**Background**

Vertical furnaces treat 300 mm silicon wafers in a boat. A robot moves them one at a time between a carrier and the boat. We need the wafer transfer fork that goes on the robot's arm, for new furnaces and as a spare.

**Goals**

- Carry one standard wafer: 300 ± 0.2 mm, 0.775 mm thick, 128 g, at 20 to 400 °C. At worst, one 400 °C wafer arrives every 20 s.
- Hold it without slip at 1.5 m/s². In an emergency stop at 10 m/s², keep it within 2 mm of its taught place.
- Let a wafer picked up to 1 mm off centre settle into place.
- Touch no more than 50 mm² of the wafer's back, and leave no metal contamination on it.
- Let nothing fall through the fork's body onto the wafer below.
- Droop no more than 0.5 mm further at the tips when the wafer is loaded.
- Keep working stress under a tenth of the material's strength.

**Constraints**

- Slots are 10 mm apart. The fork may be 4 mm high over everything, and 150 mm wide to pass the boat's supports.
- The carrier has a back wall, so nothing may reach farther forward than the wafer's leading edge.
- Mass: 250 g at most.
- Robot mount: four M4 screws, 49 mm apart along the arm and 55 mm across. Two 5 mm ISO 2338 dowels stand 65 mm apart across the arm, 6 mm ahead of the front screws. The wafer's centre lies 189.5 mm ahead of the dowels. The metal holder clamps from above and below, and offers no air, vacuum or power.
- Surroundings: filtered air or nitrogen at atmospheric pressure. The fork is washed in pure water before delivery and wiped with isopropanol in service.
- Volume: 600 a year.
- The maker is a precision shop for semiconductor equipment, with milling, turning, sheet work, moulding, powder pressing, kilns, grinding, lapping and a cleanroom. Its suppliers cover metals, plastics, glass, technical ceramics, coatings and adhesives.

# The design

**A thin cantilever with a hot load**

The wafer weighs only 1.26 N, but it sits 189.5 mm ahead of the dowels on something that must be thin. Stiffness, mass and heat will therefore settle the blade. With no air or power at the holder, the wafer has to rest by its own weight, with fixed stops for when it slips.

I start with a plate 2 mm thick and about 100 mm wide on average. With a modulus of 370 GPa, the wafer's weight bends it 0.12 mm at the wafer's centre. The slope there adds 0.13 mm by the tips, so 0.25 mm in all, before any bending of slender tips. Aluminium, at 70 GPa, would give 1.3 mm. Stainless steel would weigh about 450 g in the same volume. Alumina has the 370 GPa, bears the heat and weighs half as much as steel. Silicon carbide would also do, and is lighter still, but it is harder and slower to grind over a plate this large. I choose 99.8% alumina.

Thickness is boxed in. At 1.5 mm the 0.25 mm becomes 0.59 mm. At 2.5 mm the finished fork would weigh about 274 g. I keep 2 mm from tail to tips.

**Where the stops can stand**

Stops on the axis would lie beyond the wafer's leading edge, which the carrier forbids. A stop 4.5 mm across has to stand at least 39 mm off the axis to stay behind that edge. Sideways stray asks for more: the stops hold the wafer sideways only by the sine of their angle off the axis, and the 2 mm limit needs them about 47 mm out on a cool fork. At 235 °C the stops have moved out by 0.23 mm, and it needs them about 64 mm out.

A solid paddle just wide enough for the cool fork, about 103 mm, weighs some 300 g at 2 mm thick. Thinned to 1.65 mm it reaches 250 g, but the droop rises to 0.44 mm and only 0.45 mm is left under a 1.2 mm deep stop socket. A wider plate with a U-shaped opening is better. Mine is 148 mm wide, with an opening 198 mm deep and a root radius of 60.5 mm. The two tines taper from 13.5 mm to 9 mm. The fork weighs 220 g: about 57 cm³ of alumina at 3.85 g/cm³, plus the small pieces.

The front stops stand 69.5 mm off the axis and the rear ones 66 mm. The tips end 396 mm from the tail, 10.5 mm behind the wafer's leading edge.

The stops bound a circle of 301 mm. The largest wafer, 300.2 mm cold, grows by 0.4 mm at 400 °C, so 0.4 mm of clearance remains. The smallest, 299.8 mm, can stray about 0.67 mm along the fork and 1.4 mm across it. A 302 mm circle would let even a nominal wafer stray over 2 mm sideways.

**What touches the wafer**

I could grind raised lands and stops out of the blade itself. That means grinding 1.9 mm off nearly the whole plate, about 54 cm³, and a hot wafer would then rest on an aluminium compound. Separate silicon carbide pieces avoid both. Their wafer-side faces get 0.05 mm of vapour-deposited carbide, polished.

Six pads carry the wafer: two centre pads in 22 mm seats beside the opening's root, and four edge pads in 5 mm seats near the rim. The centre pads take weight off the tips. Each pad slopes up from the blade to a land 2.5 mm across, so its rim stands only the coat's 0.05 mm proud, well below the wafer. Six lands touch about 30 mm². A single 22 mm disc with a flat top would touch 380 mm². The lands hold the wafer 0.3 mm above the alumina.

The four stop pins rise 1.9 mm over the blade, which makes the fork 3.9 mm high. Their flanks are upright to 0.76 mm. The middle of the wafer's rim is at 0.69 mm, so a slipping wafer is pushed squarely and does not climb. Above the flank is a lead-in 0.9 mm wide and 1.05 mm high, a slope of 49°. A hot wafer 1 mm off centre puts its rim up to 0.8 mm outside the circle at a pin, and the lead-in catches that.

**Joining carbide to alumina**

A press fit could crack the thin ceramic, so the pieces are bonded. Alumina outgrows silicon carbide by about 3.7 millionths per kelvin. Over 230 K that is 0.009 mm at a centre pad's rim, or 9% strain in a 0.1 mm bond. Ceramic cement would crack. I specify a soft, low-outgassing polyimide adhesive good for 300 °C.

The seats are 0.5 mm deep and blind, which leaves 1.5 mm of blade and a closed underside over the next wafer. In each floor a small rest, 0.1 mm high, sets the pad's height and its bond line. The same 0.1 mm gap runs round the rim, where air and surplus adhesive leave. The pins have 3.1 mm stems in 3.2 mm blind holes, with 0.8 mm of blade beneath.

**The tail**

The four screw holes are 4.5 mm, the ISO 273 medium clearance for M4. One dowel enters a round 5.03 mm hole. The other enters a slot 1 mm longer than it is wide, lying across the blade. If the holder is aluminium and warms by 200 K, it outgrows the blade by 0.2 mm between dowels, and the slot has 0.5 mm each way.

The worst section is through the front screw holes, where the shoulder's blend has begun: 76 − 9 = 67 mm wide. The wafer gives 1.26 N × 195.5 mm and the overhanging blade about 1.8 N × 110 mm, together some 450 N·mm. Over a section modulus of 45 mm³ that is 10 MPa, perhaps doubled at a hole's edge. Alumina's strength is about 350 MPa.

**Making and assembling 600 a year**

Firing shrinkage strays by about 1%. Over the 325 mm from the dowels to the front pins that is 3.3 mm, while the wall between a front stem hole and the tip is only 1.9 mm. So the blade is cut with diamond tools from a plate that has already been fired. Then both faces are ground, and the rests are ground in one holding with the top. The screw holes are drilled halfway from each face. This process asks for one even thickness, rounded inside corners and no threads. Outside edges are broken by 0.2 mm against chips.

Pads and pins are pressed from powder, sintered, ground, coated and polished. Both pad sizes share one height, so their lands can be lapped together. The adhesive is bought; the screws and dowels belong to the robot.

The pads go in first, from above, and the surplus is wiped off. The pins follow, pushed against a 301 mm gauge disc. The bonds cure under a flat plate on the lands. The fork is then measured, washed, baked out and bagged.

**Check against the brief**

- Height 3.9 mm of 4 mm, width 148 mm of 150 mm, mass 220 g of 250 g: met.
- Robot mount: met, with screw holes 49 × 55 mm apart and dowel holes 65 mm apart, 6 mm ahead of the front screws and 189.5 mm behind the wafer's centre.
- Reach: met, 10.5 mm behind the wafer's leading edge.
- Contact area: met, about 30 mm² of the 50 mm² allowed. Freedom from metal contamination: to be tested.
- Nothing falls through the body: met, as the plate has no through hole ahead of the dowels. The space between the tines is open to the wafer below.
- Stress: met under the weights, about 20 MPa at a hole's edge against 35 MPa. The stress from uneven heating is to be worked out and tested: where the blade can't grow freely, a difference of 14 K already makes 35 MPa.
- Droop under the wafer: I estimate 0.3 to 0.4 mm with the tines' own bending; to be tested.
- Grip at 1.5 m/s²: needs a friction of 0.15. I expect about 0.2; to be tested.
- Emergency stop: the stray is met on a cool fork, at 1.4 mm against 2 mm. On one still at 235 °C it is 1.9 mm, too close to call on an estimated temperature. There the stops have moved out by about 0.23 mm, so the smallest cold wafer has 0.83 mm of play at each. Divided by 0.44, the sine of the stops' angle, that is 1.9 mm sideways. The pocket's centre also moves 0.3 mm forward, which adds less than 0.05 mm. Stops only 60.5 mm and 57.5 mm off the axis would let the wafer stray 2.2 mm. The 2 mm is reached with the blade near 265 °C, so its temperature is to be measured before release. If it comes near that, the 301 mm circle must shrink. The impact itself is to be tested.
- Settling from 1 mm off centre: the lead-in reaches 1.1 mm with the largest hot wafer. With about half the weight on the pins, I estimate that it works up to a friction of 0.46, the tangent of half its slope, times the cosine of the stops' angle lengthwise and the sine sideways: 0.4 and 0.2. A lead-in only 0.55 mm high would manage 0.12 sideways, less than the 0.15 that the grip needs. But 0.2 is also the friction I expect, so sideways there is nothing to spare: to be tested, with the largest hot wafer on a cool fork. If the wafer sticks, the lead-in must be steeper.
- Heat: at one 400 °C wafer every 20 s I estimate the blade at 235 °C. The adhesive has to be proved by heat cycling, and in pure water and isopropanol.
- Volume: the route suits 600 a year; not costed.

Two weak spots remain. A 10 N push on one tip puts about 153 MPa in the tine's root (10 × 137.5 / 9), nearly half the strength before any notch effect, so the fork must be handled by its tail. A tenth of the strength allows only 2.3 N on a tip, which a wipe in service can exceed: a support under the tines for wiping has still to be designed. And because the stops stand only about 26° off the axis, the wafer strays about twice as far sideways as lengthwise.

design.py (build123d, millimetres) builds the pieces and their assembly, and ends with product, the parts list, where each made piece names the folder of its shop programs. Its other words: bodies: what moves as one, the first standing still; joins: how the copies of a body hold; order: each copy with the way it comes from, and how far; stands: false if it is held, hung or bolted down; mounted: what a wall, door or bench holds; part_of: the larger machine; carries: the load of its use; yearly: how many are made in a year; spec: the ratings, loads, sizes and flows of such a product.

FILE: design.py
from math import atan2, degrees, radians, sqrt, tan

from build123d import *


# Blade: x runs from the tail end to the tips
LENGTH = 396
WIDTH = 148
THICK = 2
TAIL_WIDTH = 74
TAIL_LENGTH = 61
TAIL_CHAMFER = 5
SHOULDER_ANGLE = 30
SHOULDER_R = 25
SHOULDER_X = TAIL_LENGTH + (WIDTH - TAIL_WIDTH) / 2 / tan(radians(SHOULDER_ANGLE))
OPENING_R = 60.5
OPENING_X = 258.5  # centre of the round between the tines
TIP_WIDTH = 9
TIP_R = 3
TINE_TAPER = degrees(atan2(WIDTH / 2 - TIP_WIDTH - OPENING_R, LENGTH - OPENING_X))
EDGE_BREAK = 0.2  # against chips

# Robot mount
SCREW_HOLE_D = 4.5  # ISO 273 medium clearance for M4
SCREW_X = (12, 61)
SCREW_Y = 27.5
DOWEL_PLAY = 0.03  # so that a warm steel dowel never presses the ceramic
DOWEL_D = 5 + DOWEL_PLAY  # ground hole and slot for the holder's ISO 2338 5 m6 dowels
DOWEL_SLOT = DOWEL_D + 1
DOWEL_X, DOWEL_Y = 67, 32.5

# Wafer pocket 300, for a SEMI M1 wafer of 300 x 0.775
WAFER_D = 300
WAFER_NEWTONS = 1.26
WAFER_X = 256.5
POCKET_D = WAFER_D + 1
COAT = 0.05  # polished vapour-deposited SiC on pads' tops and pins' heads, which are drawn bare

# Blind seats, so that the underside stays closed over the next wafer
SEAT_DEPTH = 0.5  # shallow, to keep the tines' roots strong
SEAT_R = 0.2  # in the floor's corner
ENTRY_CHAMFER = 0.1  # on seats, pads and stems
BOND_LINE = 0.1  # adhesive fills this under a pad and round its rim, where air and surplus leave
CENTRE_REST_D, EDGE_REST_D = 6, 2  # a boss in the floor sets the pad's height and its bond line

# Pads: each slopes up from the blade to a raised, polished land that carries the wafer
CENTRE_SEAT_D = 22
CENTRE_PAD_X, CENTRE_PAD_Y = 218, 61
EDGE_SEAT_D = 5
REAR_PAD_X, REAR_PAD_Y = 136.5, 58.5
FRONT_PAD_X = 377
LAND_D = 2.5
LAND_STEP = 0.1  # height of the land over the slope
LAND_RISE = 0.3

# Stop pins, with the coat: upright to the middle of the wafer's rim, then a lead-in
STOP_D = 4.5
STOP_HEIGHT = 1.9
LEAD_WIDTH, LEAD_HEIGHT = 0.9, 1.05  # steep, so that a wafer also settles sideways
LEAD_R = 0.1  # blends both ends of the lead-in
REAR_STOP_Y = 66
STEM_HOLE_D, STEM_HOLE_DEPTH = 3.2, 1.2  # blind
STEM_HOLE_R = 0.1  # in the floor's corner
STEM_PLAY = 0.1  # room for adhesive, off the stem's diameter


def pair(x, y):
    return [(x, y), (x, -y)]


def stop_reach(y):
    """How far from the wafer's centre, along the blade, a stop pin at y touches the pocket."""
    return sqrt(((POCKET_D + STOP_D) / 2) ** 2 - y**2)


TINE_Y = (WIDTH - TIP_WIDTH) / 2
PAD_SUNK = SEAT_DEPTH - BOND_LINE
PAD_HEIGHT = PAD_SUNK + LAND_RISE - COAT
REST_Z = THICK - PAD_SUNK
SCREWS = [place for x in SCREW_X for place in pair(x, SCREW_Y)]
CENTRE_PADS = pair(CENTRE_PAD_X, CENTRE_PAD_Y)
EDGE_PADS = pair(REAR_PAD_X, REAR_PAD_Y) + pair(FRONT_PAD_X, TINE_Y)
SEATS = [(CENTRE_PADS, CENTRE_SEAT_D, CENTRE_REST_D), (EDGE_PADS, EDGE_SEAT_D, EDGE_REST_D)]
STOPS = pair(WAFER_X - stop_reach(REAR_STOP_Y), REAR_STOP_Y) + pair(WAFER_X + stop_reach(TINE_Y), TINE_Y)


def blade_outline():
    with BuildSketch() as plan:
        with BuildLine():
            root = CenterArc((OPENING_X, 0), OPENING_R, 90 + TINE_TAPER, 180 - 2 * TINE_TAPER)
            side = Polyline((0, 0), (0, TAIL_WIDTH / 2), (TAIL_LENGTH, TAIL_WIDTH / 2), (SHOULDER_X, WIDTH / 2),
                            (LENGTH, WIDTH / 2), (LENGTH, WIDTH / 2 - TIP_WIDTH), root @ 0)
            mirror(side, about=Plane.XZ)
        make_face()
        chamfer(plan.vertices().group_by(Axis.X)[0], TAIL_CHAMFER)
        fillet(plan.vertices().filter_by_position(Axis.X, TAIL_LENGTH - 1, SHOULDER_X + 1), SHOULDER_R)
        fillet(plan.vertices().group_by(Axis.X)[-1], TIP_R)
    return plan.sketch


def section(profile):
    """Half section of a round shape, through points (radius, height); a third number rounds that corner."""
    with BuildSketch() as half:
        Polygon((0, profile[0][1]), *[point[:2] for point in profile], (0, profile[-1][1]), align=None)
        for r, z, blend in [point for point in profile if len(point) == 3]:
            fillet(half.vertices().sort_by_distance((r, z, 0))[0], blend)
    return half.sketch


def revolved(profile):
    with BuildPart() as piece:
        with BuildSketch(Plane.XZ):
            add(section(profile))
        revolve(axis=Axis.Z)
    return piece.part


def seat_profile(seat_d, rest_d):
    """From the rest's top down to the floor, and up the wall to the mouth."""
    rest, wall, floor = rest_d / 2, seat_d / 2, THICK - SEAT_DEPTH
    return [(rest, REST_Z), (rest + BOND_LINE, floor), (wall, floor, SEAT_R),
            (wall, THICK - ENTRY_CHAMFER), (wall + ENTRY_CHAMFER, THICK)]


def stem_hole_profile():
    """From the floor up to the mouth, whose chamfer takes the surplus adhesive."""
    wall = STEM_HOLE_D / 2
    return [(wall, THICK - STEM_HOLE_DEPTH, STEM_HOLE_R), (wall, THICK - EDGE_BREAK), (wall + EDGE_BREAK, THICK)]


def make_blade():
    with BuildPart() as blade:
        with BuildSketch():
            add(blade_outline())
            with Locations(*SCREWS):
                Circle(SCREW_HOLE_D / 2, mode=Mode.SUBTRACT)
            with Locations((DOWEL_X, DOWEL_Y)):
                Circle(DOWEL_D / 2, mode=Mode.SUBTRACT)
            with Locations((DOWEL_X, -DOWEL_Y)):
                SlotOverall(DOWEL_SLOT, DOWEL_D, rotation=90, mode=Mode.SUBTRACT)
        extrude(amount=THICK)
        chamfer(blade.faces().filter_by(Plane.XY).edges(), EDGE_BREAK)
        for places, seat_d, rest_d in SEATS:
            with Locations(*places):
                add(revolved(seat_profile(seat_d, rest_d)), mode=Mode.SUBTRACT)
        with Locations(*STOPS):
            add(revolved(stem_hole_profile()), mode=Mode.SUBTRACT)
    return blade.part


def pad_profile(seat_d):
    """From the pad's flat back up to its land."""
    rim, land = seat_d / 2 - BOND_LINE, LAND_D / 2
    return [(rim - ENTRY_CHAMFER, 0), (rim, ENTRY_CHAMFER), (rim, PAD_SUNK),
            (land + LAND_STEP, PAD_HEIGHT - LAND_STEP), (land, PAD_HEIGHT)]


def stop_profile():
    """From the stem's end, which stays clear of the floor so that the head seats, up to the top."""
    stem, end = (STEM_HOLE_D - STEM_PLAY) / 2, BOND_LINE - STEM_HOLE_DEPTH
    head, top = STOP_D / 2 - COAT, STOP_HEIGHT - COAT
    return [(stem - ENTRY_CHAMFER, end), (stem, end + ENTRY_CHAMFER), (stem, -ENTRY_CHAMFER), (stem + ENTRY_CHAMFER, 0),
            (head, 0), (head, top - LEAD_HEIGHT, LEAD_R), (head - LEAD_WIDTH, top, LEAD_R)]


def make_centre_pad():
    return revolved(pad_profile(CENTRE_SEAT_D))


def make_edge_pad():
    return revolved(pad_profile(EDGE_SEAT_D))


def make_stop_pin():
    return revolved(stop_profile())


def copies(name, places):
    return [f"{name}-{n + 1}" for n in range(len(places))]


if __name__ == "__main__":
    centre_pad, edge_pad, stop_pin = make_centre_pad(), make_edge_pad(), make_stop_pin()
    assembly = Compound(children=[
        Location((0, 0, 0)) * make_blade(),  # Blade-1
        *[Location((x, y, REST_Z)) * centre_pad for x, y in CENTRE_PADS],  # Centre pad
        *[Location((x, y, REST_Z)) * edge_pad for x, y in EDGE_PADS],  # Edge pad
        *[Location((x, y, THICK)) * stop_pin for x, y in STOPS],  # Stop pin
    ])

pads = copies("Centre pad", CENTRE_PADS) + copies("Edge pad", EDGE_PADS)
pins = copies("Stop pin", STOPS)
product = {
    "name": "Ceramic wafer transfer fork",
    "yearly": 600,
    "part_of": "wafer transfer robot of a vertical furnace",
    "stands": False,
    "mounted": ["Blade-1"],  # only its tail is held, by the robot's own clamp
    "pieces": {
        "Blade": {"folder": "blade", "material": "ceramic Al2O3", "finish": "#eadfc2 ceramic"},
        "Centre pad": {"folder": "centre_pad", "material": "ceramic SiC", "finish": "#505153 ceramic"},
        "Edge pad": {"folder": "edge_pad", "material": "ceramic SiC", "finish": "#505153 ceramic"},
        "Stop pin": {"folder": "stop_pin", "material": "ceramic SiC", "finish": "#505153 ceramic"},
    },
    "bodies": {"fork": ["Blade-1", *pads, *pins]},
    # Low-modulus, low-outgassing polyimide adhesive, good for 300 C: it gives as the alumina outgrows the SiC.
    "joins": [[copy, "Blade-1", "glue"] for copy in pads + pins],
    # The surplus is wiped off and the bonds cure under a flat plate on the lands, with the pins against a gauge disc;
    # the whole fork is then measured, washed ultrasonically and baked out
    "order": [
        {"put": ["Blade-1"]},
        {"put": pads, "from": [0, 0, 1], "travel": 10},
        {"put": pins, "from": [0, 0, 1], "travel": 10},
    ],
    "carries": [{"on": pads, "newtons": WAFER_NEWTONS}],
    "spec": {
        "size": [LENGTH, WIDTH, THICK + STOP_HEIGHT - COAT],
        "grams": 220,
        "wafer": WAFER_D,
        "range_c": [20, 400],  # of the wafer that it picks up
        "mates": [
            # The pocket is four stop pins and six lands, with no wall or ledge
            ["Blade-1", "wafer pocket 300", [WAFER_X, 0, THICK + LAND_RISE], [0, 0, 1]],
            ["Blade-1", f"holes {SCREW_X[1] - SCREW_X[0]} x {2 * SCREW_Y:g}", [sum(SCREW_X) / 2, 0, 0], [0, 0, -1]],
            *[["Blade-1", "ISO 2338 dowel 5", [x, y, 0], [0, 0, -1]] for x, y in pair(DOWEL_X, DOWEL_Y)],
        ],
    },
}
